## Background
Builders of tray sealers, vacuum packing tables and vacuum lifters need a small single-stage, oil-sealed rotary vane vacuum pump that runs from an ordinary single-phase circuit. It stands inside the machine and runs for whole shifts. Operators, not pump fitters, look after it.

We are a medium-sized pump and compressor maker. We mill, turn, grind, hone, cut and fold sheet, bend tube, weld, paint and assemble. Foundries for iron, steel and light metals, forges, plastics and rubber moulders, spring makers, gasket cutters and trade distributors supply the rest.

## Goals
- Displace at least 18 m³/h at 50 Hz.
- Reach 2 mbar or lower with the inlet closed.
- Let neither air nor oil back into the evacuated vessel when the pump stops.
- Give off no visible oil mist. If the mist separator clogs, housing pressure must stay below 0.7 bar gauge.
- Hold at least 0.4 litre of oil at the middle of the level display, for 500 hours between changes.
- Let the user renew the mist separator with the pump bolted down.
- Take a standard replacement motor from any dealer.

## Constraints
- Volume: 3,000 a year.
- Works cost: aim for 350 euros.
- Size: at most 520 × 270 × 230 mm high, without hoses and cable.
- Mass: at most 25 kg, so that one person may lift it.
- Supply: 220 V, 50 Hz, single phase, switched and fused at 10 A by the installation.
- Inlet: female G1/2, facing up. Exhaust: female G3/4. Both to ISO 228.
- Mounting: M8 screws from below, through a sheet-metal shelf that may be 2 mm out of flat.
- Ambient: 10 to 40 °C.
- Pumped gas: air with a little water vapour and packaging dust. No process gases.

**Design reasoning**

**What 18 m³/h asks of the chamber**

A two-pole motor turns at about 2,880 rpm, or 172,800 turns an hour, so 18 m³/h needs 104 cm³ a turn. I take a 70 mm bore, 70 mm long, and a 61 mm rotor set 4.46 mm off centre.

With three vanes, the largest cell has a section of 5.88 cm². That gives 5.88 × 7 × 3 = 123 cm³, less about 5 cm³ of vane, so 118 cm³ a turn and 20.4 m³/h. Two vanes in the same bore give about 106 cm³, or 18.3 m³/h, with almost nothing in hand. A fourth vane adds only about 3% for another slot and another vane. Three it is.

The inlet ports end 73° round from the top. The cell behind them then closes between 73° and 193°, almost centred on the widest place at 135°, so it shuts when it is fullest.

The vanes are G10 laminate, 24 mm deep and 3.9 mm thick, in 4 mm slots. The slots lie 13 mm beside the axis, so they pass the 20 mm journal with 1 mm to spare. At full reach 13.6 mm of the vane, 57%, is still in its slot. A vane weighs about 12 g, and at its innermost the centrifugal force is 0.012 × 0.015 × 302² = 16 N against a weight of 0.12 N. I leave out vane springs.

**Holding 0.04 mm**

Vacuum depends on the gap between rotor and bore, 0.04 mm at the closest line, and on 0.06 mm of total end clearance. The rotor is C45 steel. An aluminium cylinder, 60 K warmer than at assembly, would grow (23 − 11.5) × 10⁻⁶ × 70 × 60 = 0.05 mm more than the rotor and nearly double the end clearance. Cast iron stays within 0.01 mm. It also runs bare against the vanes, so the honed casting is the bore, with no liner to pay for.

Turned spigots on the end plates would stack several tolerances into that 0.04 mm. Instead the plates float in 6.6 mm screw holes. The fitter lays 0.04 mm shims on the closest line, pushes both plates until the rotor bears on them, tightens, and reams the dowel holes in place. The price is that the three castings stay a set.

At worst the gas presses on the rotor with 0.16 MPa × 61 × 70 mm = 680 N, so 340 N on each bearing. Drawn-cup needle bearings, 20 × 26 × 12, take that in little room, but only on hardened journals. The model has no hardening on the rotor yet, and must get it.

**Where the oil tank goes**

The motor's cowl is 78 mm in radius and the feet are 20 mm high, so the axis could sit at 100 mm. That would leave 2 mm under the motor, too little for the third foot's bracket, and a sump with only 0.3 litre at the middle of the sight dome. I set the axis at 110 mm and make the sump 10 mm deeper. It then has 29 mm of oil over a mean 156 cm²: 2.9 × 156 = 452 cm³, or 0.45 litre.

A tank under the cylinder is the obvious alternative. A 50 mm mist cartridge needs a 58 mm room and two 5 mm walls, 68 mm in all. Feet 20, tank 68, cylinder 48 below the axis and terminal box 104 above it make 240 mm, over the 230 allowed. Beside the cylinder the tank costs width, which I have.

The tank is aluminium A356. A plain box of its size with 5 mm walls weighs about 2 kg, and in iron about 5.5 kg, which would use up the whole mass margin. A sand core forms its rooms, and such a core does not survive high-pressure die casting. A gravity die suits both the core and 3,000 a year. The iron pieces are sand cast and machined.

**Getting gas out and keeping air from returning**

Three 8 mm ports lead to a spring-steel reed. A curved stop limits its lift to 2 mm, a quarter of the port, where the gap round the edge equals the port's area. On the stop's 72 mm radius the 0.2 mm reed sees 206,000 × 0.2 / (2 × 72) = 290 MPa; hardened valve strip endures over twice that in pulsating bending. The sill of the tank's window stands 3 mm above the ports, so the reed's tips close under oil.

At the inlet, a 3 g disc on a light spring closes when flow stops. The spring pushes with 0.04 N, of which the disc's weight on the 45° slope takes 0.02 N. Over the 28 mm throat the disc opens at about 0.3 mbar, well under the vacuum asked for. A screen above it catches coarse dust; whether fine dust calls for a filter before the inlet is still to be asked of the buyer.

**Oil without an oil pump**

A gear pump would add a housing, two gears and a drive to a 350 euro product. The sump is at about one atmosphere and I estimate 0.55 bar absolute round the bearings, so pressure alone moves the oil. With the inlet open to the air that difference is gone; how long the bearings may run so must be worked out before release. It passes a strainer, a cooling coil and a 1.2 mm jet, feeds the bearings and slot roots, and spills into a cell already shut from the inlet. Because that room is below atmosphere when running, the shaft seal has two opposed lips.

The coil is about 1.65 m of 6 mm copper tube, wound round three steel posts between pump and motor. A cast bell housing would align the motor as well, but its wall would keep the motor's draught from the inner side of the turns.

**Mist, and a filter nobody changes**

Gas crosses the sump, rises at the motor end, passes a knitted demister and goes through the cartridge from inside to outside. Oil caught there returns through a check valve and a 0.8 mm jet. A spring holds the cartridge's O-ring in a cone with 43 N. Over a 32 mm circle that is 0.53 bar; a clogged cartridge then lifts and lets the gas by.

**Motor and supports**

If the oil keeps the gas cool, compression needs at most about 335 W even at that back pressure: 5.7 l/s × 1.6 bar / 2.72. Vane and oil friction come on top, so I buy a 750 W IEC 80 B14 motor, which draws 5.2 A. Its torque is 750 / 302 = 2.5 N·m, on a 17 N·m jaw coupling. Building the rotor onto the motor's own shaft would save the coupling, but no dealer would stock the motor. Three rubber feet cannot rock on an uneven shelf. The third must stand well behind the motor flange, since a foot at the flange itself would let the pump tip. A tapped boss under the motor's frame could hold it, but a dealer's plain B14 motor may lack one. So a folded steel bracket, 50 mm wide and 8 mm thick, runs from the motor flange back under the motor and carries that foot.

The foot bears about 130 N, 104 mm behind the flange's face. On the bracket's section modulus of 533 mm³ that is 130 × 104 / 533 = 25 MPa, and the bracket bends by about 0.2 mm. A size 80 motor made with feet has its axis 80 mm above them, so casings of that size clear the bracket, which lies 82 mm below the axis.

**Putting it together**

Bearings go into the plates, then the drive plate, rotor, vanes and rear plate onto the cylinder. Gap, dowels and shaft seal follow. Next come coil, pump-side coupling hub, posts and motor flange with its bracket, then reed, inlet valve, inlet flange and motor. The tank arrives fitted out and bolts on over a 1 mm aramid gasket. Return line, feet and wiring finish it.

**Against the brief**

- Displacement is met by calculation at 20.4 m³/h. I expect 1 mbar, but the 2 mbar target is to be tested.
- Holding the vessel on stopping is to be tested, as are the clear exhaust and the oil temperature at 40 °C ambient, which I estimate near 80 °C.
- Housing pressure with a clogged cartridge is met by calculation: 0.53 bar at first lift, 0.59 bar with the cartridge 1.5 mm off its seat. Up to the 0.7 bar allowed, the spring may be 18% too strong.
- The oil charge is met by calculation: 0.45 litre at the middle of the dome, to be confirmed by a measured fill. I set the dome low so that its window ends level with the oil pick-up, and an empty glass means stop. The exhaust is to be tested with a full glass, which leaves the gas the least room over the oil. Whether the charge lasts 500 hours is to be tested.
- Separator change is met: four screws, pump bolted down, but with about 180 mm free beyond the cover. The standard motor is met only where it joins the pump: flange and shaft are standard, and the third foot stands on the pump's own bracket, so the motor needs no boss for it. But the tank clears only 81 mm from the axis, and no standard fixes a casing's width or its capacitor's place. Dealers' outlines must be compared, and the tank reshaped where they clash.
- Size is met at 459 × 240 × 214 mm, and mass at 22.5 kg. Supply is met at 5.2 A running; starting with cold oil on the 10 A fuse is to be tested. Inlet, exhaust and M8 mounting are met, and three feet meet the uneven shelf.
- Cost is not costed; castings, motor and machining have yet to be priced against the 350 euros. The bare iron bore, springless vanes, pressure-fed oil and bought motor serve it.
- There is no gas ballast, so the pump suits a little water vapour and no more: at 10 °C ambient I expect oil near 50 °C, where it condenses above 0.12 bar, so it may be about 12% of the exhaust. Wetter goods would need a ballast valve.

design.py (build123d, millimetres) builds the pieces and their assembly, and ends with product, the parts list, where each made piece names the folder of its shop programs. Part 1 of 2:

FILE: design.py
"""Single-stage oil-sealed rotary vane vacuum pump, 20 m3/h at 2880 rpm.

The rotor turns about x. The large castings have their origin on that axis, in the middle of the cylinder.
"""
from math import asin, cos, degrees, hypot, radians, sin, sqrt, tan

from build123d import *


def polar(radius, angle, centre=(0, 0)):
    """(y, z) at an angle from the top, counted the way the rotor turns."""
    return centre[0] + radius * sin(radians(angle)), centre[1] + radius * cos(radians(angle))


AXIS_Z, FOOT_D, FOOT_H = 110, 30, 20
BASE = FOOT_H - AXIS_Z
DRAFT, STOCK = 1.5, 2
GASKET_T, GASKET_GAP = 1, 0.9  # fibre jointing gives a tenth at the screws' full torque
CORD, GROOVE_W, GROOVE_H = 2, 3, 1.5
LEAD_IN, LEAD_ANGLE = 1.2, 30
CLEAR_M4, CLEAR_M6, CLEAR_M8 = 4.5, 6.6, 9
LOCK_M4, LOCK_M8 = (8, 4.3, 0.5), (15, 8.4, 0.8)  # toothed washers, pressed flat and without their teeth
# Tapped holes: diameter, pitch, depth of thread
TIE_TAP, FOOT_TAP, STUD_TAP = (6, 1, 19), (8, 1.25, 12), (8, 1.25, 18)
INLET_TAP, REED_TAP, COVER_TAP, UNION_TAP = (6, 1, 11), (4, 0.7, 6.5), (6, 1, 14), (8, 1, 7.5)
FILL_TAP, DRAIN_TAP, SPARE_TAP, PORT_TAP = (26, 1.5, 15), (22, 1.5, 15), (6, 1, 17), (8, 1, 17)
BANJO_TAP, BRACKET_TAP = (8, 1, 10), (6, 1, 13)  # the bracket's go right through the motor flange
SUCTION_TAP = (20.955, 1.814, 17)  # ISO 228 G1/2
EXHAUST_TAP = (26.441, 1.814, 15)  # ISO 228 G3/4

# Pumping chamber
BORE, LENGTH, ROTOR_D, SEAL_GAP, END_PLAY, SEAL_LINE = 70, 70, 61, 0.04, 0.06, -45
HALF = LENGTH / 2
CENTRE = polar((BORE - ROTOR_D) / 2 - SEAL_GAP, SEAL_LINE + 180)
VANES, SLOT_W, SLOT_OFFSET, SLOT_ROOT = 3, 4, 13, 2.5
SLOTS = [360 / VANES * k for k in range(VANES)]
VANE_L, VANE_T, VANE_H, VANE_R = LENGTH - 0.1, SLOT_W - 0.1, 24, 1.5
JOURNAL_D, BEARING_D, BEARING_W, SEAL_D, SEAL_W = 20, 26, 12, 30, 7
BEARING_SEAT = BEARING_D - 0.03
SHAFT_D, SHAFT_END, SHOULDER, TAIL = 19, -75, -57, 50
KEY_W, KEY_L, KEY_DEPTH, KEY_X = 6, 14, 3.5, -66

# Cylinder and end plates
BODY_R, LUG_R, EAR_R, DOWEL_D, DOWEL_DEPTH = 45, 9, 6, 5, 9
TIES = [polar(*place, CENTRE) for place in ((49, 0), (48, 110), (48, 250))]  # the top screw's head clears the motor's spigot
PLATE_SCREWS = [polar(48, angle, CENTRE) for angle in (150, 310)]  # the drive plate's own
DOWELS = [polar(46, angle, CENTRE) for angle in (58, 190)]
PLATE_T, LUG_T, HUB_D, DRIVE_HUB, REAR_HUB, REAR_POCKET = 14, 15, 40, 21, 29, 22
PLATE_RING, LUG_SPOT, OILWAY_W, OILWAY_H = 75, 20, 2, 0.8
OIL_PORT, FEED_JET_AT = [polar(radius, 165) for radius in (31, 28.5)]  # the rotor's face covers the jet
OIL_SEAT, OIL_SPOT, FEED_JET, RETURN_JET, JET_L, RETURN_DRILL = 12.5, 17, 1.2, 0.8, 4, 4
VENT_D, VENT_DEPTH = 36, 2  # joins the slot roots and the bearings
RETURN_PORT, SPILL_AT, SPILL_H = (-19, -27), polar(32, 230), 0.5  # both in a cell that the inlet no longer reaches
FLANGE_Y, FLANGE_T, FLANGE_W, FLANGE_H, FLANGE_R, NUT_SEAT_X, NUT_SEAT_L = -51, 13, 66, 128, 6, 13, 18
STUDS = [(x, z) for x in (-23, 23) for z in (-54, 54)]
OUTLET_D, OUTLET_DEPTH, OUTLET_Z, OUTLET_X = 8, 17, 10, (-16, 0, 16)
LEG_Y, LEG_W = 34, 22

# Exhaust reed: it hangs in a well of the tank flange, with its tips under oil
WELL_W, WELL_H, WELL_R, WELL_Z, WELL_DEPTH = 52, 44, 7, 23, 9
REED_Y = FLANGE_Y + WELL_DEPTH
REED_T, REED_W, FINGER_W, REED_FOOT, REED_ROOT = 0.2, 45, 13, -33, -18  # from the outlets
REED_SCREWS = [(-8, -27), (8, -27)]
REED_HOLES = [(x, REED_Y, OUTLET_Z - y) for x, y in REED_SCREWS]
STOP_T, STOP_BEND, STOP_R, STOP_L = 2, 9, 70, 13.5
STOP_KNEE = REED_ROOT + (STOP_R + STOP_T / 2) * tan(radians(STOP_BEND / 2))

# Inlet
INLET_TILT, PAD_HEIGHT, INLET_W, INLET_L, INLET_T, BOLT_SPOT = 45, 53, 64, 68, 16, 12.5
PAD = Plane((0, *polar(PAD_HEIGHT, INLET_TILT)), (1, 0, 0), (0, *polar(1, INLET_TILT)))
INLET_SCREWS = [(u, v) for u in (-25, 25) for v in (-26, 26)]
NECK_D, NECK_Y, NECK_TOP, NECK_DRILL, NECK_DEPTH = 37, 49, 80, 19, 34
# Non-return valve
VALVE_ROOM, VALVE_FLOOR, RECESS, THROAT_D, THROAT, INLET_RING = 38, 8, 11, 28, 17, 48
PORT_D, PORT_DEPTH, PORTS = 9, 27, [polar(13, 60 * k) for k in range(6)]
RECESS_D, SEAT_H, SEAT_RING, SCREEN_D, SCREEN_T, FACING_T, LIFT = 44, RECESS - 0.1, 38, 34, 0.5, 0.5, 4
DISC_D, DISC_T, STEM_D, STEM_L, NOSE_L, GUIDE_D, GUIDE_PLAY, GUIDE_DEPTH, STEM_BORE = 31, 1, 6, 7, 4.5, 4, 0.2, 6, 10.5
SEAT_FACE = LIFT - VALVE_FLOOR + STEM_L + DISC_T + FACING_T
SPRING_D, SPRING_WIRE, SPRING_COILS, SPRING_FITTED, SPRING_FREE = 8.6, 0.25, 8, STEM_L + LIFT, 16.5  # 0.04 N: the disc lifts at 0.3 mbar

# Oil tank
WALL, EDGE_R, PARTING = 5, 3, -113
TANK_LEFT, TANK_STEP, TANK_RIGHT, SUMP_RIGHT = -176, -113, 55, 53
TANK_FRONT, SUMP_FRONT, BAY_FRONT, RISER_BACK, TANK_BACK = -152, -143, -136, -60.5, -54
TANK_TOP, RISER_TOP, LEDGE, TANK_BOTTOM = 75, 67, -19, BASE + 1
TANK_PAD, COVER_PAD = FLANGE_Y - GASKET_GAP, 61
SCOOP_R, SCOOP_END = 81, -43
RIBS, RIB_X, RIB_PITCH, RIB_W = 6, -96, 29, 6
FILL_TILT = 40
SLANT = Plane((-149.5, -135, 52), (1, 0, 0), (0, *polar(1, -FILL_TILT)))
SPOT, FILL_SPOT, DOME_SPOT, DRAIN_SPOT, SPARE_SPOT = 1, 37, 34, 34, 16
FILL, MARK = SLANT.offset(-SPOT).origin, (-144, TANK_FRONT, 9)
DRAIN, SPARE, DOME = (-157, -148, -71), (34.5, -143, -35), (TANK_LEFT + SPOT, PARTING, -55)
RETURN = (COVER_PAD, PARTING, -21)
WINDOW_H, WINDOW_Z = 24, 29  # its sill dams the well above the outlets
FILTER_AT = (PARTING, 22)
END_FACE, END_BORE, CLIP_EDGE, CLIP_W, CLIP_GROOVE, PLUG_T = -177.5, 52, 4.5, 2.15, 55, 6.5  # DIN 472 groove
PLUG_X, END_DEPTH = END_FACE + CLIP_EDGE + CLIP_W, CLIP_EDGE + CLIP_W + PLUG_T + 0.1
BULKHEAD, BULKHEAD_T, BULKHEAD_BORE, CONE_L, MOUTH_D = -109, 10, 30, 6, 58
FILTER_X, FILTER_D, FILTER_L, COLLAR_L, FILTER_RING = BULKHEAD + 2, 50, 150, 5, 28.5
DEMISTER_D, DEMISTER_BORE, DEMISTER_T, DEMISTER_SEAT = 40, 10, 16, -117  # clear of the filler
PLUG_D, PLUG_LAND, PLUG_GROOVE, PLUG_STEM, PLUG_TIP, PULLER_TAP = END_BORE - 0.1, 1.7, 2.7, 16, 10, (6, 1, 10)
COVER_AT, COVER_W, COVER_H, COVER_R, COVER_T, EXHAUST_D, EXHAUST_H = (-106, 28), 88, 80, 8, 6.5, 38, 11
COVER_SINK = 13.5
COVER_SCREWS = [(COVER_AT[0] + u, COVER_AT[1] + v) for u in (-35, 35) for v in (-31, 31)]
KEEPER_D, KEEPER_WIRE, KEEPER_COILS, KEEPER_FREE, RELIEF_LIFT = 36, 2.5, 3, 35, 1.5  # the filter's spring
KEEPER_GROOVE = (30, 4, 2)  # inside, width, depth
KEEPER_FITTED = COVER_PAD + GASKET_GAP + KEEPER_GROOVE[2] - FILTER_X - FILTER_L
PANEL_W, PANEL_H, PANEL_Z, PANEL_DEPTH = 94, 50, 20, 0.8
TAG_W, TAG_H, TAG_T, TAG_AT = 90, 40, 0.5, (3, TANK_FRONT + PANEL_DEPTH, 17)

# Oil lines
TUBE_D, TUBE_WALL, TUBE_BEND, UNION_H, UNION_SEAT, UNION_STUD = 6, 1, 12, 16, 5, 6
BANJO_T, BANJO_SEAT, BANJO_RING = 8, 10, (12, 8.2, 1)  # DIN 7642 eye and DIN 7603 ring for M8 x 1
COIL_R, COIL_PITCH, COIL_TURNS, COIL_START = 62, 8, 4, -78
COIL_LEAD = degrees(asin((CENTRE[0] - OIL_PORT[0] + TUBE_BEND) / (COIL_R - TUBE_BEND)))
COIL_ANGLE = 360 * COIL_TURNS - COIL_LEAD
FEED = (COIL_START + COIL_PITCH * COIL_ANGLE / 360, TANK_PAD, CENTRE[1] - COIL_R)
RETURN_SEAT, RETURN_X = COVER_PAD - HALF, COVER_PAD + BANJO_RING[2] + BANJO_T / 2
BANJOS, RETURN_KNEE = [Vector(RETURN_X, *at) for at in (RETURN[1:], RETURN_PORT)], Vector(RETURN_X, -66, -42)

# Drive: IEC 80 B14 face, spigot 80, four M6 on 100, shaft 19 x 40
MOTOR_X, MOTOR_R, MOTOR_SPIGOT, MOTOR_SHAFT = -127, 78, 80, 40
MOTOR_SCREWS = [polar(50, 45 + 90 * k) for k in range(4)]
RING_R, RING_T, RING_BORE, REGISTER, TIE_HEAD, TIE_SINK = 58, 12, 40, 4, 11, 6.2
NOTCHES, NOTCH_W = TIES[::2], 10  # two counterbores open into the register
POST_D, PILOT_D, PILOT_L, PILOT_SEAT = 17, 10, 2.5, 2.7
POST_L = -HALF - LUG_T - MOTOR_X - RING_T
COUPLING_D, COUPLING_HUB, COUPLING_GAP, COUPLING_FLOAT = 40, 18, 12, 1.5  # each hub is set flush with its shaft's end
GUARD_D, GUARD_WALL, GUARD_L, GUARD_SEAT = 45, 1.5, 69, 44.5
# Motor, measured from its face
SHIELD_X, COWL_X, MOTOR_END, BARREL_R = -33, -171, -256, 64
BOX_X, BOX_L, BOX_W, BOX_FLOOR, BOX_TOP, LID_SEAT = -75.5, 77, 76, 65, 104, 98
LID_SCREWS = [(BOX_X + side * 33.5, side * 33) for side in (-1, 1)]
TERMINALS = {"L": (-88, -20), "N": (-74, -20), "PE": (-58, -20)}
TERMINAL_Z, GLAND_AT = 73, (-74, BOX_W / 2, 75)
CAN_AT, CAN_D, CAN_X, CAN_L = (-68, 58), 40, -163, 104
COWL_SCREWS, COWL_SCREW_X = (0, 120, 240), COWL_X - 6
MOTOR_FOOT, TANK_FOOT = (MOTOR_X - 92, 0), (0, -135)
FEET = [TANK_FOOT, (0, LEG_Y), MOTOR_FOOT]
# Bracket of the foot under the motor: it stays more than 80 below the axis, clear of any size 80 casing
BRACKET_W, BRACKET_T, BRACKET_TOP, BRACKET_BEND, BRACKET_SCREWS = 50, 8, -37, 10, [(-16, -44), (16, -44)]

UP = (Align.CENTER, Align.CENTER, Align.MIN)
DOWN = (Align.CENTER, Align.CENTER, Align.MAX)
CUT = Mode.SUBTRACT
X, Y, Z = Vector(1, 0, 0), Vector(0, 1, 0), Vector(0, 0, 1)


def facing(point, way):
    """A place whose z points that way."""
    return Plane(point, z_dir=way).location


def turned(*profile):
    """A profile of (radius, z), revolved."""
    with BuildPart() as body:
        with BuildSketch(Plane.XZ):
            Polygon(*profile, align=None)
        revolve(axis=Axis.Z)
    return body.part


def tube(outside, inside, length):
    return turned((inside / 2, 0), (outside / 2, 0), (outside / 2, length), (inside / 2, length))


def boss(points, way, d, height, taper=0, mode=Mode.ADD):
    """Round bosses that stand on the points."""
    with Locations(*[facing(point, way) for point in points]):
        add(turned((0, 0), (d / 2, 0), (d / 2 - height * tan(radians(taper)), height), (0, height)), mode=mode)


def bore(points, way, d, depth):
    """Flat-bottomed holes that go that way from the points."""
    boss(points, way, d, depth, mode=CUT)


def drill(points, way, d, depth):
    """Holes that end in a drill's point."""
    with Locations(*[facing(point, way) for point in points]):
        add(turned((0, 0), (d / 2, 0), (d / 2, depth), (0, depth + d / 2 / tan(radians(70)))), mode=CUT)


def tap(points, way, d, pitch, depth):
    bore(points, way, d, depth)
    drill(points, way, d - pitch, depth + 2 * pitch)


def ream(points, way, d, depth):
    bore(points, way, d, depth)
    drill(points, way, d - 0.2, depth + 0.6)


def lead_in(point, way, d, depth=LEAD_IN):
    """A cone at the mouth of a bore."""
    boss([point], way, d + 2 * depth * tan(radians(LEAD_ANGLE)), depth + 1, LEAD_ANGLE, CUT)


def ring_groove(plane, centre, inside, width=GROOVE_W, depth=GROOVE_H):
    with BuildSketch(plane) as groove:
        with Locations(centre):
            Circle(inside / 2 + width)
            Circle(inside / 2, mode=CUT)
    extrude(groove.sketch, -depth, mode=CUT)


def body_block(length, lugs, grow=0):
    """The drafted outline that cylinder and end plates share, from x = 0."""
    with BuildPart() as block:
        with BuildSketch(Plane.YZ) as outline:
            with Locations(CENTRE):
                Circle(BODY_R + grow)
            with Locations(*lugs):
                Circle(LUG_R + grow)
            with Locations(*DOWELS):
                Circle(EAR_R + grow)
            fillet([v for v in outline.vertices() if abs(hypot(v.X - CENTRE[0], v.Y - CENTRE[1]) - BODY_R - grow) < 0.01 and abs(v.Y - CENTRE[1]) > 0.01], EDGE_R)
        extrude(amount=length)
        draft(block.faces().filter_by(GeomType.CYLINDER), Plane.YZ, DRAFT)
    return block.part


def cylinder_casting():
    """Parted at x = 0."""
    with BuildPart() as casting:
        with BuildSketch(Plane.YZ):  # tank flange
            with Locations((FLANGE_Y + FLANGE_T + 2.5, 0)):
                Rectangle(FLANGE_T + STOCK + 3.5, FLANGE_H, align=(Align.MAX, Align.CENTER))
        extrude(amount=FLANGE_W / 2, taper=DRAFT)
        fillet(casting.edges().group_by(Axis.X)[-1].filter_by(Axis.Y), FLANGE_R)
        add(body_block(HALF + STOCK, TIES + PLATE_SCREWS, 1))
        with BuildSketch(Plane.YZ):  # inlet pad
            with Locations(Rot(Z=-INLET_TILT)):
                Rectangle(INLET_L, PAD_HEIGHT + STOCK + 1, align=(Align.CENTER, Align.MIN))
        extrude(amount=HALF + STOCK, taper=DRAFT)
        with BuildSketch(Plane.YZ):  # outlet neck
            Polygon((FLANGE_Y, -39), (-20, -39), (-30, 44), (FLANGE_Y, 44), align=None)
        extrude(amount=HALF - 4, taper=DRAFT)
        with BuildSketch(Plane.YZ):  # rib from the flange to the inlet pad
            Polygon((-42, 20), (16, 40), (10, 60), (-42, 58), align=None)
        extrude(amount=3, taper=10)
        with BuildSketch(Plane.YZ):  # leg
            with Locations((LEG_Y, BASE - STOCK - 0.5)):
                Rectangle(LEG_W, 72, align=(Align.CENTER, Align.MIN))
        extrude(amount=LEG_W / 2, taper=DRAFT)
        mirror(about=Plane.YZ)
    return casting.part


def make_cylinder():
    with BuildPart() as cylinder:
        add(cylinder_casting())
        for face in (Plane.YZ.offset(HALF), Plane.ZY.offset(HALF), Plane.XZ.offset(-FLANGE_Y), Plane.YX.offset(-BASE), PAD):
            split(bisect_by=face, keep=Keep.BOTTOM)
        bore([(-HALF, *CENTRE)], X, BORE, LENGTH)
        for side in (-1, 1):
            tap([(side * HALF, *at) for at in TIES], X * -side, *TIE_TAP)
            drill([(side * HALF, *at) for at in DOWELS], X * -side, DOWEL_D, DOWEL_DEPTH)
            with BuildSketch(Plane.YZ.offset(side * NUT_SEAT_X)):  # seats of the tank's nuts
                with Locations(*[(FLANGE_Y + FLANGE_T + 6, end * FLANGE_H / 2) for end in (-1, 1)]):
                    SlotCenterToCenter(2 * NUT_SEAT_L, 12, rotation=90)
            extrude(amount=side * HALF, mode=CUT)
        tap([(-HALF, *at) for at in PLATE_SCREWS], X, *TIE_TAP)
        bore([(x, FLANGE_Y, z) for x, z in STUDS], Y, CLEAR_M8, FLANGE_T)
        with BuildSketch(Plane.XZ.offset(-REED_Y)):
            with Locations((0, WELL_Z)):
                RectangleRounded(WELL_W, WELL_H, WELL_R)
        extrude(amount=WELL_DEPTH, mode=CUT)
        drill([(x, REED_Y, OUTLET_Z) for x in OUTLET_X], Y, OUTLET_D, OUTLET_DEPTH)
        tap(REED_HOLES, Y, *REED_TAP)
        tap([(0, LEG_Y, BASE)], Z, *FOOT_TAP)
        bore([PAD.origin], -PAD.z_dir, VALVE_ROOM, VALVE_FLOOR)
        ream([PAD.origin], -PAD.z_dir, GUIDE_D, VALVE_FLOOR + GUIDE_DEPTH + 0.5)
        drill([PAD.from_local_coords(at) for at in PORTS], -PAD.z_dir, PORT_D, PORT_DEPTH)
        tap([PAD.from_local_coords(at) for at in INLET_SCREWS], -PAD.z_dir, *INLET_TAP)
    return cylinder.part


def plate_casting(side, hub, lugs):
    """An end plate as cast: its working face is at x = 0, its hub on that side."""
    with BuildPart() as casting:
        with Locations((-STOCK, 0, 0)):
            add(body_block(PLATE_T + STOCK, lugs))
        boss([(PLATE_T, 0, 0)], X, HUB_D, hub - PLATE_T + STOCK, 3)
        if side > 0:
            with BuildSketch(Plane.YZ.offset(PLATE_T)):  # boss of the oil return
                SlotCenterPoint(Vector(RETURN_PORT) / 2, RETURN_PORT, OIL_SPOT)
            extrude(amount=RETURN_SEAT - PLATE_T + STOCK, taper=3)
        fillet(casting.faces().filter_by(Plane.YZ).sort_by(Axis.X)[1].inner_wires()[0].edges(), EDGE_R)
        boss([(PLATE_T, *at) for at in lugs], X, POST_D, LUG_T - PLATE_T + STOCK, 5)
    return casting.part if side > 0 else casting.part.mirror(Plane.YZ)


def end_plate(side, hub, lugs, groove_end, groove_depth):
    out = X * side
    with BuildPart() as plate:
        add(plate_casting(side, hub, lugs))
        split(bisect_by=Plane((0, 0, 0), z_dir=out))
        split(bisect_by=Plane(out * hub, z_dir=-out))
        bore([(side * LUG_T, *at) for at in lugs], out, LUG_SPOT, 5)
        bore([(0, *at) for at in lugs], out, CLEAR_M6, LUG_T)
        bore([(0, *at) for at in DOWELS], out, DOWEL_D, LUG_T)
        ring_groove(Plane((0, *CENTRE), z_dir=-out), (0, 0), PLATE_RING)
        bore([(0, 0, 0)], out, VENT_D, VENT_DEPTH)
        lead_in(out * VENT_DEPTH, out, BEARING_SEAT)
        with BuildSketch(Plane.YZ):  # oil groove
            SlotCenterPoint(Vector(groove_end) / 2, groove_end, OILWAY_W)
        extrude(amount=side * groove_depth, mode=CUT)
    return plate.part


def make_drive_plate():
    """Its jet meters the oil into the groove, which leads to the bearing and the slot roots."""
    port = [(-OIL_SEAT, *OIL_PORT)]
    with BuildPart() as plate:
        add(end_plate(-1, DRIVE_HUB, TIES + PLATE_SCREWS, FEED_JET_AT, OILWAY_H))
        bore(port, -X, OIL_SPOT, 5)
        tap(port, X, *UNION_TAP)
        bore([(0, *FEED_JET_AT)], -X, FEED_JET, JET_L)
        bore([(0, 0, 0)], -X, BEARING_SEAT, DRIVE_HUB)
        bore([(-DRIVE_HUB, 0, 0)], X, SEAL_D, SEAL_W + 0.5)
        lead_in((-DRIVE_HUB, 0, 0), X, SEAL_D)
        bore([(-LUG_T, *at) for at in TIES], X, PILOT_D, PILOT_SEAT)
    return plate.part


def make_rear_plate():
    """Its groove spills the oil that has passed the slot roots and both bearings into a shut cell."""
    port = [(RETURN_SEAT, *RETURN_PORT)]
    with BuildPart() as plate:
        add(end_plate(1, REAR_HUB, TIES, SPILL_AT, SPILL_H))
        bore(port, X, LUG_SPOT, 5)
        tap(port, -X, *BANJO_TAP)
        drill(port, -X, RETURN_DRILL, RETURN_SEAT - JET_L)
        bore([(0, *RETURN_PORT)], X, RETURN_JET, JET_L)
        bore([(0, 0, 0)], X, BEARING_SEAT, REAR_POCKET)
    return plate.part


def rotor_profile():
    """(radius, x) from the coupling end to the tail."""
    shaft, journal, body, end = SHAFT_D / 2, JOURNAL_D / 2, ROTOR_D / 2, HALF - END_PLAY / 2
    return [(shaft - 1, SHAFT_END), (shaft, SHAFT_END + 1), (shaft, SHOULDER), (journal, SHOULDER + 1.5), (journal, -end), (body, -end),
            (body, end), (journal, end), (journal, TAIL - 2), (journal - 0.7, TAIL)]


def make_rotor():
    with BuildPart() as rotor:
        with BuildSketch():
            Polygon((SHAFT_END, 0), (TAIL, 0), *[(x, r) for r, x in reversed(rotor_profile())], align=None)
        revolve(axis=Axis.X)
        with BuildSketch(Plane.YZ):
            with PolarLocations(0, VANES):
                with Locations((SLOT_ROOT, SLOT_OFFSET)):
                    Rectangle(ROTOR_D / 2, SLOT_W, align=(Align.MIN, Align.CENTER))
        extrude(amount=HALF, both=True, mode=CUT)
        with BuildSketch(Plane.XZ.offset(SHAFT_D / 2)):
            with Locations((KEY_X, 0)):
                SlotOverall(KEY_L, KEY_W)
        extrude(amount=-KEY_DEPTH, mode=CUT)
    return rotor.part


def make_vane():
    with BuildPart() as vane:
        Box(VANE_L, VANE_H, VANE_T, align=(Align.CENTER, Align.MAX, Align.CENTER))
        fillet(vane.edges().filter_by(Axis.X).group_by(Axis.Y)[-1], VANE_R)
    return vane.part


def vane_reach(angle):
    """How far out a vane's tip stands when it lies on the bore, with its slot at that angle."""
    centre = Vector(0, *CENTRE).rotate(Axis.X, -angle)
    aside = SLOT_OFFSET + VANE_T / 2 - VANE_R - centre.Z
    return centre.Y + sqrt((BORE / 2 - VANE_R - 0.02) ** 2 - aside**2) + VANE_R


def make_reed():
    with BuildPart() as reed:
        with BuildSketch() as flat:
            with Locations((0, REED_FOOT)):
                Rectangle(REED_W, REED_ROOT - REED_FOOT - 2, align=(Align.CENTER, Align.MIN))
            with Locations(*[(x, 0) for x in OUTLET_X]):
                Circle(FINGER_W / 2)
                Rectangle(FINGER_W, -REED_FOOT, align=(Align.CENTER, Align.MAX))
            fillet([v for v in flat.vertices() if v.Y < REED_ROOT], 1.4)
            with Locations(*REED_SCREWS):
                Circle(CLEAR_M4 / 2, mode=CUT)
        extrude(amount=REED_T)
    return reed.part


def make_reed_stop():
    """The reed rolls onto its curve as it lifts."""
    knee = (STOP_KNEE, STOP_T / 2)
    with BuildPart() as stop:
        with BuildLine(Plane.YZ):
            FilletPolyline((REED_FOOT, STOP_T / 2), knee, polar(STOP_L + STOP_KNEE - REED_ROOT, 90 - STOP_BEND, knee), radius=STOP_R + STOP_T / 2)
        with BuildSketch(Plane.XZ.offset(-REED_FOOT)):
            Rectangle(REED_W, STOP_T, align=(Align.CENTER, Align.MIN))
        sweep()
        bore([(*at, 0) for at in REED_SCREWS], Z, CLEAR_M4, STOP_T)
    return stop.part


def inlet_casting():
    with BuildPart() as casting:
        boss([(0, NECK_Y, NECK_TOP + STOCK + 1)], -Z, NECK_D, 60)
        split(bisect_by=PAD.offset(INLET_T - 2))
        for side in (-1, 1):
            split(bisect_by=Plane.XY.offset(NECK_TOP + STOCK + 0.5).rotated((0, side * DRAFT, 0)), keep=Keep.BOTTOM)
        with BuildPart() as flange:
            with BuildSketch(Plane.YZ):
                with Locations(Rot(Z=-INLET_TILT) * Pos(0, PAD_HEIGHT - STOCK - 1)):
                    Rectangle(INLET_L, INLET_T + STOCK + 2.5, align=(Align.CENTER, Align.MIN))
            extrude(amount=INLET_W / 2, both=True, taper=DRAFT)
            fillet([e for e in flange.edges() if abs(e.center().X) > INLET_W / 2 - 1 and e.length < INLET_L / 2], 4)
        fillet([e for e in casting.edges() if abs(hypot(e.center().X, e.center().Y - NECK_Y) - NECK_D / 2) < 0.01 and e.center().Z < NECK_TOP and e.geom_type != GeomType.LINE], 2)
    return casting.part


def make_inlet_flange():
    with BuildPart() as flange:
        add(inlet_casting())
        split(bisect_by=PAD)
        split(bisect_by=Plane.XY.offset(NECK_TOP), keep=Keep.BOTTOM)
        bore([PAD.origin], PAD.z_dir, RECESS_D, RECESS)
        bore([PAD.origin], PAD.z_dir, THROAT_D, THROAT)
        ring_groove(Plane(PAD.origin, z_dir=-PAD.z_dir), (0, 0), INLET_RING)
        drill([(0, NECK_Y, NECK_TOP)], -Z, NECK_DRILL, NECK_DEPTH)
        bore([(0, NECK_Y, NECK_TOP)], -Z, SUCTION_TAP[0], SUCTION_TAP[2])
        bore([PAD.from_local_coords(at) for at in INLET_SCREWS], PAD.z_dir, CLEAR_M6, INLET_T)
        bore([PAD.from_local_coords((*at, INLET_T)) for at in INLET_SCREWS], PAD.z_dir, BOLT_SPOT, 3)
    return flange.part


def seat_profile():
    """The outside, with the rebate of the O-ring."""
    r, ledge = RECESS_D / 2 - 0.1, RECESS - GROOVE_H
    return [(SEAT_RING / 2, SEAT_H), (SEAT_RING / 2, ledge), (r, ledge), (r, 0)]


def make_valve_seat():
    """It stands loose on the cylinder's pad under the inlet flange, with the screen lying in its top."""
    with BuildPart() as seat:
        add(turned((THROAT_D / 2, 0), *reversed(seat_profile()), (THROAT_D / 2, SEAT_H)))
        bore([(0, 0, 0)], Z, VALVE_ROOM, SEAT_FACE)
        bore([(0, 0, SEAT_H)], -Z, SCREEN_D + 0.4, SCREEN_T)
    return seat.part


def make_valve_disc():
    with BuildPart() as disc:
        Cylinder(STEM_D / 2, STEM_L + DISC_T + NOSE_L, align=UP)
        boss([(0, 0, STEM_L)], Z, DISC_D, DISC_T)
        drill([(0, 0, 0)], Z, GUIDE_D + GUIDE_PLAY, STEM_BORE)
    return disc.part


def make_valve_facing():
    return tube(DISC_D, STEM_D, FACING_T)


def make_valve_spring():
    """The room that the coil takes as fitted."""
    return tube(SPRING_D, SPRING_D - 2 * SPRING_WIRE, SPRING_FITTED)


def drafted(side_view, trim):
    """A side view (x, z), drafted both ways from the tank's parting, and trimmed to a solid."""
    with BuildPart() as block:
        with BuildSketch(Plane.XZ.offset(-PARTING)):
            Polygon(*side_view, align=None)
        extrude(amount=TANK_PAD - PARTING, both=True, taper=DRAFT)
        add(trim, mode=Mode.INTERSECT)
    return block.part


def corners(left, right, bottom, top):
    return [(left, bottom), (right, bottom), (right, top), (left, top)]


def tank_block(side_view, end_view):
    with BuildPart() as prism:
        with BuildSketch(Plane.YZ):
            Polygon(*end_view, (TANK_FRONT, LEDGE), (SUMP_FRONT, LEDGE - 2), (SUMP_FRONT, BASE), (end_view[0][0], BASE), align=None)
        extrude(amount=-TANK_LEFT + 1, both=True)
    return drafted(side_view, prism.part)


def tank_outside():
    """The tank as the die forms it, with its machining stock."""
    slope = [tuple(SLANT.from_local_coords((0, v)))[1:] for v in (40, (TANK_FRONT - SLANT.origin.Y) / cos(radians(FILL_TILT)))]
    with BuildPart() as tank:
        add(tank_block([(TANK_STEP, TANK_BOTTOM), (SUMP_RIGHT, TANK_BOTTOM), (SUMP_RIGHT, LEDGE - 18), (TANK_RIGHT, LEDGE - 11), (TANK_RIGHT, TANK_TOP), (TANK_STEP, TANK_TOP)],
                       [(TANK_BACK, TANK_TOP + 1), (TANK_FRONT + 11, TANK_TOP + 1), (TANK_FRONT, TANK_TOP - 13)]))
        add(tank_block(corners(TANK_LEFT, 0, TANK_BOTTOM, RISER_TOP), [(RISER_BACK, slope[0][1]), *slope]))
        fillet([e for e in tank.edges() if abs(e.center().Y - PARTING) > 0.01], EDGE_R)
        with Locations(facing((0, 0, 0), X)):  # room for motor and coil
            add(turned((0, TANK_LEFT - 1), (SCOOP_R, TANK_LEFT - 1), (SCOOP_R, SCOOP_END - 2), (0, SCOOP_END + 2)), mode=CUT)
        with BuildSketch(Plane.XZ.offset(-SUMP_FRONT)):  # the last bay is deeper
            with Locations((SPARE[0], LEDGE - 6)):
                Rectangle(RIB_PITCH - RIB_W - 2, 70, align=(Align.CENTER, Align.MAX))
        extrude(amount=SUMP_FRONT - BAY_FRONT, taper=5, mode=CUT)
        with BuildPart(mode=Mode.PRIVATE) as rib:
            with BuildSketch(Plane.XZ.offset(-SUMP_FRONT - EDGE_R - 1)):
                with Locations((0, TANK_BOTTOM + 1)):
                    Rectangle(RIB_W + 0.4, LEDGE - TANK_BOTTOM + 4, align=(Align.CENTER, Align.MIN))
            extrude(amount=SUMP_FRONT - TANK_FRONT + EDGE_R + 1, taper=3)
            split(bisect_by=Plane((0, TANK_FRONT + 0.6, LEDGE), z_dir=(0, 20, 1)))
            fillet(rib.faces().sort_by(Axis.Y)[0].edges(), 2)
        with Locations(*[(RIB_X + k * RIB_PITCH, 0, 0) for k in range(RIBS)]):
            add(rib.part)
        boss([(DRAIN[0], SUMP_FRONT + 2, DRAIN[2])], -Y, 32, SUMP_FRONT - DRAIN[1] + 3, 5)
        boss([(SPARE[0], BAY_FRONT, SPARE[2])], -Y, 15, BAY_FRONT - SPARE[1] + 1, 5)
        boss([MARK], -Y, 32, 0.4, 45)
        with BuildSketch(Plane.XZ.offset(-TANK_FRONT)):  # sunk panel of the name plate
            with Locations((TAG_AT[0], PANEL_Z)):
                RectangleRounded(PANEL_W, PANEL_H, 2)
        extrude(amount=-PANEL_DEPTH, taper=30, mode=CUT)
        boss([(FEED[0], TANK_BACK - 4, FEED[2])], Y, 18, TANK_PAD - TANK_BACK + 5, 5)
        with BuildSketch(Plane.ZX.offset(TANK_BACK)):  # pad for the cylinder
            RectangleRounded(FLANGE_H + 2, FLANGE_W + 2, 7)
        extrude(amount=TANK_PAD - TANK_BACK + 1, taper=10)
        with BuildSketch(Plane.YZ.offset(SUMP_RIGHT)):  # pad for the cover
            with Locations(COVER_AT):
                RectangleRounded(COVER_W + 1, COVER_H + 4, COVER_R + 2)
        pad = extrude(amount=20, mode=Mode.PRIVATE)
        add(drafted(corners(0, COVER_PAD + 2.3, COVER_AT[1] - COVER_H / 2 - 1.6, COVER_AT[1] + COVER_H / 2 + 1.6), pad))
        boss([(SUMP_RIGHT, *RETURN[1:])], X, 18, COVER_PAD + 1 - SUMP_RIGHT)
        boss([(TANK_LEFT + 3, *FILTER_AT)], -X, END_BORE + 9, TANK_LEFT - END_FACE + 4, 5)
        with BuildSketch(Plane.XY.offset(TANK_BOTTOM + 7)):  # sole
            SlotCenterPoint((TANK_FOOT[0], (TANK_FOOT[1] + PARTING) / 2), TANK_FOOT, 24)
        sole = extrude(amount=-20, mode=Mode.PRIVATE)
        add(drafted(corners(-12, 12, BASE - 2, TANK_BOTTOM + 7), sole))
    return tank.part


def room(start, end, *section, clear=SCOOP_R + WALL):
    """A hollow along x with that section (y, z), less what lies within a radius of the rotor's axis."""
    with BuildPart() as hollow:
        with BuildSketch(Plane.YZ.offset(start)):
            Polygon(*section, align=None)
            Circle(clear, mode=CUT)
        extrude(amount=end - start, dir=X)
        fillet(hollow.edges(), EDGE_R)
    return hollow.part


def tank_inside():
    """What the sand core forms."""
    front, low_front, back, floor, ceiling, top = TANK_FRONT + WALL, SUMP_FRONT + WALL, TANK_BACK - WALL, TANK_BOTTOM + WALL, LEDGE - 12, TANK_TOP - WALL - 1
    left, right, riser_back = TANK_LEFT + 9, SUMP_RIGHT - WALL - 1, RISER_BACK - WALL
    with BuildPart() as inside:
        add(room(left, SCOOP_END + 20, (low_front, floor), (riser_back, floor), (riser_back, ceiling), (low_front, ceiling)))  # sump
        add(room(SCOOP_END - 20, 14, (low_front, floor), (-90, floor), (-90, ceiling), (low_front, ceiling)))
        add(room(SCOOP_END + WALL, right, (BAY_FRONT + WALL, floor), (back, floor), (back, 44), (-67, 44), (-78, 20), (-78, ceiling), (BAY_FRONT + WALL, ceiling), clear=1))  # behind the reed
        add(room(left, BULKHEAD - BULKHEAD_T, (low_front, floor), (riser_back, floor), (riser_back, RISER_TOP - 6), (-113, RISER_TOP - 6),
                 (front, 31), (front, LEDGE + 8), (low_front, LEDGE)))  # riser
        add(room(BULKHEAD, TANK_RIGHT - WALL - 1, (low_front, ceiling + WALL), (back - 2, ceiling + WALL), (back - 2, top), (front + 8, top),
                 (front, top - 10), (front, LEDGE + 8), (low_front, LEDGE + 2)))  # filter room
        add(room(SPARE[0] - RIB_PITCH / 2 - 1, COVER_PAD, *corners(front, BAY_FRONT + WALL, ceiling + 1, LEDGE - 1)), mode=CUT)  # wall round the top of the deep bay
        with Locations(facing((0, *FILTER_AT), X)):
            neck = BULKHEAD_BORE / 2 - STOCK
            add(turned((0, END_FACE - 20), (END_BORE / 2 - STOCK, END_FACE - 20), (END_BORE / 2 - STOCK, left + 10), (neck, left + 10), (neck, BULKHEAD - 5),
                       (neck + 3, BULKHEAD), (neck + 3, 30), (MOUTH_D / 2 - 3, 30), (MOUTH_D / 2, right), (MOUTH_D / 2, COVER_PAD + 20), (0, COVER_PAD + 20)))
        with Locations(facing((left - 1, *FILTER_AT), X)):
            add(tube(END_BORE + 2 * WALL, END_BORE - 2 * STOCK, 7), mode=CUT)
        with BuildSketch(Plane.ZX.offset(back - 1)):  # window over the reed
            with Locations((WINDOW_Z, 0)):
                RectangleRounded(WINDOW_H, WELL_W, WELL_R)
        extrude(amount=20, taper=2)
        bore([(x, TANK_BACK, z) for x, z in STUDS], -Y, 17, 24)
        bore([(TANK_RIGHT, *at) for at in COVER_SCREWS], -X, 16, 15)
        bore([(*TANK_FOOT, TANK_BOTTOM)], Z, 16, 18)
        bore([(SPARE[0], BAY_FRONT, SPARE[2])], Y, 14, 7)
    return inside.part


def make_tank():
    with BuildPart() as tank:
        add(tank_outside())
        add(tank_inside(), mode=CUT)
        for face in (Plane.ZX.offset(TANK_PAD), Plane.YZ.offset(COVER_PAD), Plane.ZY.offset(-END_FACE), Plane.YX.offset(-BASE)):
            split(bisect_by=face, keep=Keep.BOTTOM)
        tap([(x, TANK_PAD, z) for x, z in STUDS], -Y, *STUD_TAP)
        tap([(COVER_PAD, *at) for at in COVER_SCREWS], -X, *COVER_TAP)
        tap([(*TANK_FOOT, BASE)], Z, *FOOT_TAP)
        for port, way in ((FEED, -Y), (RETURN, -X)):
            tap([port], way, *PORT_TAP)
        for port, out, spot, thread in ((DOME, -X, DOME_SPOT, FILL_TAP), (FILL, SLANT.z_dir, FILL_SPOT, FILL_TAP), (DRAIN, -Y, DRAIN_SPOT, DRAIN_TAP), (SPARE, -Y, SPARE_SPOT, SPARE_TAP)):
            bore([port], out, spot, 2 * SPOT)
            tap([port], -out, *thread)
        bore([(END_FACE, *FILTER_AT)], X, END_BORE, END_DEPTH)
        lead_in((END_FACE, *FILTER_AT), X, END_BORE)
        bore([(END_FACE + CLIP_EDGE, *FILTER_AT)], X, CLIP_GROOVE, CLIP_W)
        bore([(DEMISTER_SEAT, *FILTER_AT)], -X, DEMISTER_D + 0.4, 3)
        bore([(BULKHEAD, *FILTER_AT)], -X, BULKHEAD_BORE, BULKHEAD_T)
        lead_in((BULKHEAD, *FILTER_AT), -X, BULKHEAD_BORE, CONE_L)  # guides the cartridge in, and is the seat of its O-ring
    return tank.part


def cover_casting():
    with BuildPart() as casting:
        with BuildSketch(Plane.XY.offset(-1)):
            with Locations(COVER_AT):
                RectangleRounded(COVER_W, COVER_H, COVER_R)
        extrude(amount=COVER_T + 1, taper=3)
        boss([(*FILTER_AT, COVER_T)], Z, EXHAUST_D, EXHAUST_H - COVER_T + 1, 3)
        fillet(casting.edges().filter_by_position(Axis.Z, COVER_T - 0.01, COVER_T + 0.01), 1.5)
    return casting.part


def make_cover():
    with BuildPart() as cover:
        add(cover_casting())
        split(bisect_by=Plane.XY)
        split(bisect_by=Plane.XY.offset(EXHAUST_H), keep=Keep.BOTTOM)
        bore([(*FILTER_AT, 0)], Z, EXHAUST_TAP[0], EXHAUST_H)
        ring_groove(Plane((*FILTER_AT, 0), z_dir=-Z), (0, 0), *KEEPER_GROOVE)
        with Locations(*[(*at, COVER_T) for at in COVER_SCREWS]):
            CounterSinkHole(CLEAR_M6 / 2, COVER_SINK / 2, counter_sink_angle=90)
    return cover.part


def make_cover_gasket():
    with BuildPart() as gasket:
        with BuildSketch():
            with Locations(COVER_AT):
                RectangleRounded(COVER_W, COVER_H, COVER_R)
            with Locations(FILTER_AT):
                Circle(MOUTH_D / 2, mode=CUT)
            with Locations(*COVER_SCREWS):
                Circle(CLEAR_M6 / 2, mode=CUT)
        extrude(amount=GASKET_T)
    return gasket.part


def make_tank_gasket():
    with BuildPart() as gasket:
        with BuildSketch():
            RectangleRounded(FLANGE_W, FLANGE_H - 2, FLANGE_R)
            with Locations((0, WELL_Z)):
                RectangleRounded(WELL_W, WELL_H, WELL_R, mode=CUT)
            with Locations(*STUDS):
                Circle(CLEAR_M8 / 2, mode=CUT)
        extrude(amount=GASKET_T)
    return gasket.part


def plug_profile():
    """From the tip that carries the demister to the rim."""
    r, stem, tip, shoulder = PLUG_D / 2, PLUG_STEM / 2, DEMISTER_BORE / 2 + 0.05, DEMISTER_SEAT - DEMISTER_T - PLUG_X
    return [(tip - 1, shoulder + PLUG_TIP), (tip, shoulder + PLUG_TIP - 2), (tip, shoulder), (stem, shoulder), (stem, PLUG_T), (r - 0.4, PLUG_T), (r, PLUG_T - 0.8), (r, 0)]


def make_end_plug():
    with BuildPart() as plug:
        add(turned((0, 0), *reversed(plug_profile()), (0, plug_profile()[0][1])))
        with Locations((0, 0, PLUG_LAND)):
            add(tube(END_BORE, END_BORE - 2 * GROOVE_H, PLUG_GROOVE), mode=CUT)
        tap([(0, 0, 0)], Z, *PULLER_TAP)  # a screw in it draws the plug out
    return plug.part


def make_filter_spring():
    """The room that the coil takes as fitted. At 3 N/mm it presses with 43 N, so a clogged cartridge lifts off its seat at 0.53 bar and relieves the tank."""
    return tube(KEEPER_D, KEEPER_D - 2 * KEEPER_WIRE, KEEPER_FITTED)


def make_name_plate():
    with BuildPart() as plate:
        with BuildSketch():
            RectangleRounded(TAG_W, TAG_H, 1.5)
        extrude(amount=TAG_T)
    return plate.part


def flange_casting():
    with BuildPart() as casting:
        with BuildSketch(Plane.XY.offset(-STOCK)):
            Circle(RING_R)
            with Locations(TIES[1]):
                Circle(LUG_R + 2)
        extrude(amount=RING_T + 2 * STOCK, taper=DRAFT)
        boss([(0, 0, RING_T + STOCK)], -Z, RING_BORE, RING_T + 2 * STOCK, 2, CUT)
    return casting.part


def make_motor_flange():
    with BuildPart() as flange:
        add(flange_casting())
        split(bisect_by=Plane.XY)
        split(bisect_by=Plane.XY.offset(RING_T), keep=Keep.BOTTOM)
        bore([(0, 0, 0)], Z, MOTOR_SPIGOT, REGISTER)
        bore([(*at, 0) for at in MOTOR_SCREWS], Z, CLEAR_M6, RING_T)
        bore([(*at, 0) for at in TIES], Z, CLEAR_M6, RING_T)
        bore([(*at, 0) for at in TIES], Z, TIE_HEAD, TIE_SINK)
        tap([(*at, RING_T) for at in BRACKET_SCREWS], -Z, *BRACKET_TAP)
        with BuildSketch():
            for at in NOTCHES:
                SlotCenterPoint(Vector(at) / 2, at, NOTCH_W)
        extrude(amount=REGISTER, mode=CUT)
        bore([(*at, RING_T) for at in TIES], -Z, POST_D, PILOT_SEAT)
        bore([(0, 0, 0)], Z, GUARD_SEAT, RING_T)
    return flange.part


def make_motor_bracket():
    """Folded: its upstand is screwed to the motor flange, and its sole runs back under the motor to the third foot."""
    back, front, top = MOTOR_X + RING_T, MOTOR_X + RING_T + BRACKET_T, BASE + BRACKET_T
    end = MOTOR_FOOT[0] - FOOT_D / 2 - 1
    with BuildPart() as bracket:
        with BuildSketch(Plane.XZ) as side:
            Polygon((end, BASE), (front, BASE), (front, BRACKET_TOP), (back, BRACKET_TOP), (back, top), (end, top), align=None)
            for x, z, radius in ((back, top, BRACKET_BEND), (front, BASE, BRACKET_BEND + BRACKET_T)):
                fillet([v for v in side.vertices() if hypot(v.X - x, v.Y - z) < 0.01], radius)
        extrude(amount=BRACKET_W / 2, both=True)
        bore([(front, *at) for at in BRACKET_SCREWS], -X, CLEAR_M6, BRACKET_T)
        tap([(*MOTOR_FOOT, BASE)], Z, *FOOT_TAP)
    return bracket.part


def post_profile():
    """From the pilot in the drive plate to the full end in the motor flange, which backs the iron under the tie screw's head. Both centre the motor on the rotor."""
    pilot, body = [d / 2 - 0.015 for d in (PILOT_D, POST_D)]
    top = POST_L + PILOT_L
    return [(pilot - 0.4, top), (pilot, top - 0.4), (pilot, POST_L), (body, POST_L), (body, 0.4 - PILOT_SEAT), (body - 0.4, -PILOT_SEAT)]


def make_post():
    return turned((CLEAR_M6 / 2, -PILOT_SEAT), *reversed(post_profile()), (CLEAR_M6 / 2, POST_L + PILOT_L))


def guard_profile():
    """The end that is pressed into the motor flange."""
    seat, length = GUARD_SEAT / 2 + 0.035, RING_T - REGISTER
    return [(seat - 0.3, 0), (seat, 1), (seat, length), (GUARD_D / 2, length + 0.5)]


def make_guard():
    inside = GUARD_D / 2 - GUARD_WALL
    return turned((inside, 0), *guard_profile(), (GUARD_D / 2, GUARD_L), (inside, GUARD_L))


def piped(path):
    with BuildPart() as pipe:
        with BuildSketch(Plane(path @ 0, z_dir=path % 0)):
            Circle(TUBE_D / 2)
            Circle(TUBE_D / 2 - TUBE_WALL, mode=CUT)
        sweep(path=path)
    return pipe.part


def make_oil_coil():
    """From the drive plate, round the posts, to the sump."""
    turn_at = (COIL_START, OIL_PORT[0], polar(COIL_R - TUBE_BEND, 180 + COIL_LEAD, CENTRE)[1])
    on_coil = [(COIL_START + COIL_PITCH * a / 360, *polar(COIL_R, 180 + COIL_LEAD + a, CENTRE)) for a in (COIL_ANGLE * k / 48 for k in range(49))]
    with BuildLine() as path:
        FilletPolyline((-HALF - OIL_SEAT - UNION_SEAT, *OIL_PORT), (COIL_START, *OIL_PORT), turn_at, radius=TUBE_BEND)
        heading = -Z
        for start, end in zip([turn_at, *on_coil], on_coil):
            heading = TangentArc(start, end, tangent=heading) % 1
        Line(on_coil[-1], Vector(FEED) + Y * UNION_SEAT)
    return piped(path.wire())


def return_ends():
    return [eye + (RETURN_KNEE - eye).normalized() * BANJO_SEAT for eye in BANJOS]


def make_return_line():
    """It lies flat along the pump's end; the knee gives when the ports are off their places."""
    start, end = return_ends()
    with BuildLine() as path:
        FilletPolyline(start, RETURN_KNEE, end, radius=TUBE_BEND)
    return piped(path.wire())


# Bought parts


def hexagon(flats, z, height):
    with BuildPart() as head:
        with BuildSketch(Plane.XY.offset(z)):
            RegularPolygon(flats / 2, 6, major_radius=False)
        extrude(amount=height)
        add(turned((0, z), (flats * 0.48 + 1.7 * height, z), (flats * 0.48, z + height), (0, z + height)), mode=Mode.INTERSECT)
    return head.part


def make_screw(d, length, head, height, socket=0, sunk=False):
    """With a socket: a cap or countersunk screw. Without: a hexagon bolt."""
    with BuildPart() as screw:
        add(turned((0, 0), (0, -length), (d * 0.4, -length), (d / 2, d * 0.1 - length), (d / 2, 0)))
        if not socket:
            add(hexagon(head, 0, height))
        else:
            add(turned((0, 0), (0, -height), (d / 2, -height), (head / 2, 0)) if sunk else turned((0, 0), (head / 2, 0), (head / 2, height - 0.5), (head / 2 - 0.5, height), (0, height)))
            with BuildSketch(Plane.XY.offset(0 if sunk else height)):
                RegularPolygon(socket / 2, 6, major_radius=False)
            extrude(amount=-height * 0.55, mode=CUT)
    return screw.part


def make_nut():
    with BuildPart() as nut:
        add(hexagon(13, 0, 6.8))
        Hole(4)
    return nut.part


def make_pin(d, length):
    return turned((0, 0), (d / 2 - 0.5, 0), (d / 2, 0.5), (d / 2, length - 0.5), (d / 2 - 0.5, length), (0, length))


def make_stud(d, length):
    return turned((0, 0), (0, -length), (d / 2 - 0.6, -length), (d / 2, 0.6 - length), (d / 2, 0))


def make_o_ring(inside):
    with BuildPart() as ring:
        Torus((inside + CORD) / 2, CORD / 2)
    return ring.part


def make_key():
    with BuildPart() as key:
        with BuildSketch():
            SlotOverall(KEY_L, KEY_W)
        extrude(amount=KEY_W)
    return key.part


def make_plug(d, length, collar, flats, head):
    with BuildPart() as plug:
        add(turned((0, -length), (d / 2 - 1, -length), (d / 2, 1 - length), (d / 2, 0), (collar / 2, 0), (collar / 2, 3.5), (collar / 2 - 0.5, 4), (0, 4)))
        add(hexagon(flats, 4, head))
    return plug.part


def make_sight_dome():
    with BuildPart() as dome:
        Cylinder(17, 24, align=UP)
        fillet(dome.edges().group_by(Axis.Z)[-1], 16)
        add(hexagon(36, 0, 4))
        Cylinder(FILL_TAP[0] / 2, 11, align=DOWN)
        bore([(0, 0, -11)], Z, 19, 20)
        with Locations((0, 0, 9)):
            Sphere(12, mode=CUT)
    return dome.part


def make_union():
    """The stud is a taper thread, which seals by itself; it is drawn parallel"""
    with BuildPart() as union:
        Cylinder(UNION_TAP[0] / 2, UNION_STUD, align=DOWN)
        add(hexagon(11, 0, 4))
        Cylinder(5, 7, align=UP)
        add(hexagon(12, 6, UNION_H - 6))
        Hole(TUBE_D / 2 - TUBE_WALL)
        bore([(0, 0, UNION_SEAT)], Z, TUBE_D, UNION_H)
    return union.part


def make_strainer():
    shank = TUBE_D / 2 - TUBE_WALL + 0.03
    with BuildPart() as strainer:
        add(turned((1.6, -5), (shank, -5), (shank, 0), (3.2, 0), (3.2, 26), (0, 26), (0, 25.5), (2.7, 25.5), (2.7, 1), (1.6, 1)))
        pores(11, 3, 5, 3)
    return strainer.part


def make_banjo_eye():
    with BuildPart() as eye:
        Sphere(7.5)
        Box(15, 15, BANJO_T, mode=Mode.INTERSECT)
        boss([(0, 0, 0)], Y, 7.8, BANJO_SEAT + 8)
        Hole(BANJO_TAP[0] / 2 + 0.05)
        Cylinder(5.8, 4.4, mode=CUT)
        bore([(0, 0, 0)], Y, TUBE_D - 2 * TUBE_WALL, BANJO_SEAT)
        bore([Y * BANJO_SEAT], Y, TUBE_D + 0.08, 8)
    return eye.part


def make_banjo_bolt():
    with BuildPart() as bolt:
        add(make_screw(BANJO_TAP[0], 17, 12, 5))
        bore([(0, 0, -17)], Z, RETURN_DRILL, 14)
        bore([(0, -5, -BANJO_RING[2] - BANJO_T / 2)], Y, 3, 10)
    return bolt.part


def make_dust_cap():
    r = SUCTION_TAP[0] / 2 - 0.03
    return turned((0, -2), (r - 1, -2), (r - 1, -9), (r - 0.4, -9), (r, -6), (r, 0), (r + 1, 0), (r + 1, 1), (r - 1.5, 1), (r - 1.5, -1), (0, -1))


def make_bearing_cup():
    with BuildPart() as cup:
        Cylinder(BEARING_D / 2, BEARING_W)
        fillet(cup.edges().filter_by(GeomType.CIRCLE), 0.8)
        Cylinder(BEARING_D / 2 - 1, BEARING_W - 2, mode=CUT)
        Hole(JOURNAL_D / 2 + 0.4)
    return cup.part


def make_needles():
    with BuildPart() as needles:
        Cylinder(JOURNAL_D / 2 + 1.5, BEARING_W - 2.2)
        Hole(JOURNAL_D / 2 + 0.6)
        with PolarLocations(JOURNAL_D / 2 + 1, 26):
            Cylinder(0.99, BEARING_W - 3.4)
    return needles.part


def make_shaft_seal():
    """One lip keeps the oil in, the other the air out."""
    r, rim = JOURNAL_D / 2, SEAL_D / 2
    half = [(r + 1.3, 3), (r, 1.5), (r, 1.1), (r + 1, 0.3), (r + 2.2, 0.3), (r + 2.2, 2.7), (rim - 1.4, 2.7), (rim - 1.4, 0), (rim - 0.4, 0), (rim, 0.7)]
    return turned(*half, *[(radius, SEAL_W - z) for radius, z in reversed(half)])


def jaws(count, start, z, height, play):
    half = COUPLING_D * tan(radians(15 - play))
    with BuildSketch(Plane.XY.offset(z)) as sectors:
        with PolarLocations(0, count, start):
            Polygon((0, 0), (COUPLING_D, -half), (COUPLING_D, half), align=None)
        Circle(COUPLING_D / 2 - 0.5, mode=Mode.INTERSECT)
        Circle(13 if play else 10, mode=CUT)
    extrude(sectors.sketch, height)


def make_coupling_hub():
    with BuildPart() as hub:
        add(tube(COUPLING_D, SHAFT_D + 0.02, COUPLING_HUB))
        jaws(3, 0, COUPLING_HUB, COUPLING_GAP - COUPLING_FLOAT, 0.1)
        Box(KEY_W, SHAFT_D / 2 + 2.8, COUPLING_HUB, align=(Align.CENTER, Align.MIN, Align.MIN), mode=CUT)
        bore([(0, 0, COUPLING_HUB / 2)], Y, 5, COUPLING_D)
    return hub.part


def make_spider():
    with BuildPart() as spider:
        add(tube(25, 18, COUPLING_GAP - 2 * COUPLING_FLOAT))
        jaws(6, 30, 0, COUPLING_GAP - 2 * COUPLING_FLOAT, 0)
    return spider.part


def make_screen():
    with BuildPart() as screen:
        with BuildSketch():
            Circle(SCREEN_D / 2)
            with Locations(*[at for at in GridLocations(3, 3, 9, 9).local_locations if at.position.length < THROAT_D / 2]):
                Rectangle(2.5, 2.5, mode=CUT)  # the weave
        extrude(amount=SCREEN_T)
    return screen.part

def pores(start, rows, pitch, d):
    for way in (X, Y):
        bore([Z * (start + k * pitch) - way * FILTER_D for k in range(rows)], way, d, 2 * FILTER_D)


def make_demister():
    with BuildPart() as demister:
        add(tube(DEMISTER_D, DEMISTER_BORE, DEMISTER_T))
        bore([(*polar(10, 60 * k), 0) for k in range(6)], Z, 7, DEMISTER_T)  # the open knit
    return demister.part


def make_filter():
    """Its O-ring lies on the spigot, against the collar; the closed end has a seat for the spring and a knob to pull on."""
    r, spigot, collar, seat, nose = FILTER_D / 2, FILTER_RING / 2 + 0.15, FILTER_RING / 2 + CORD, KEEPER_D / 2 - KEEPER_WIRE - 0.2, -COLLAR_L - 4
    with BuildPart() as cartridge:
        add(turned((12, nose), (spigot - 1, nose), (spigot, nose + 1.5), (spigot, -COLLAR_L), (collar, -COLLAR_L), (collar, 0), (r, 0), (r, 6), (r - 1, 6),
                   (r - 1, FILTER_L - 6), (r, FILTER_L - 6), (r, FILTER_L), (0, FILTER_L), (0, FILTER_L - 4), (15, FILTER_L - 4), (15, 4), (12, 4)))
        boss([Z * FILTER_L], Z, 2 * seat, 3)
        boss([Z * FILTER_L], Z, 11, 12)
        pores(25, 5, 25, 6)
    return cartridge.part


def make_circlip():
    with BuildPart() as clip:
        with BuildSketch():
            Circle(CLIP_GROOVE / 2)
            with Locations((0, -1)):
                Circle(CLIP_GROOVE / 2 - 3.8, mode=CUT)
            with Locations((-6.3, -22.4), (6.3, -22.4)):
                Circle(3.2)
                Circle(1.25, mode=CUT)
            Rectangle(7.6, CLIP_GROOVE, align=(Align.CENTER, Align.MAX), mode=CUT)
        extrude(amount=2)
    return clip.part
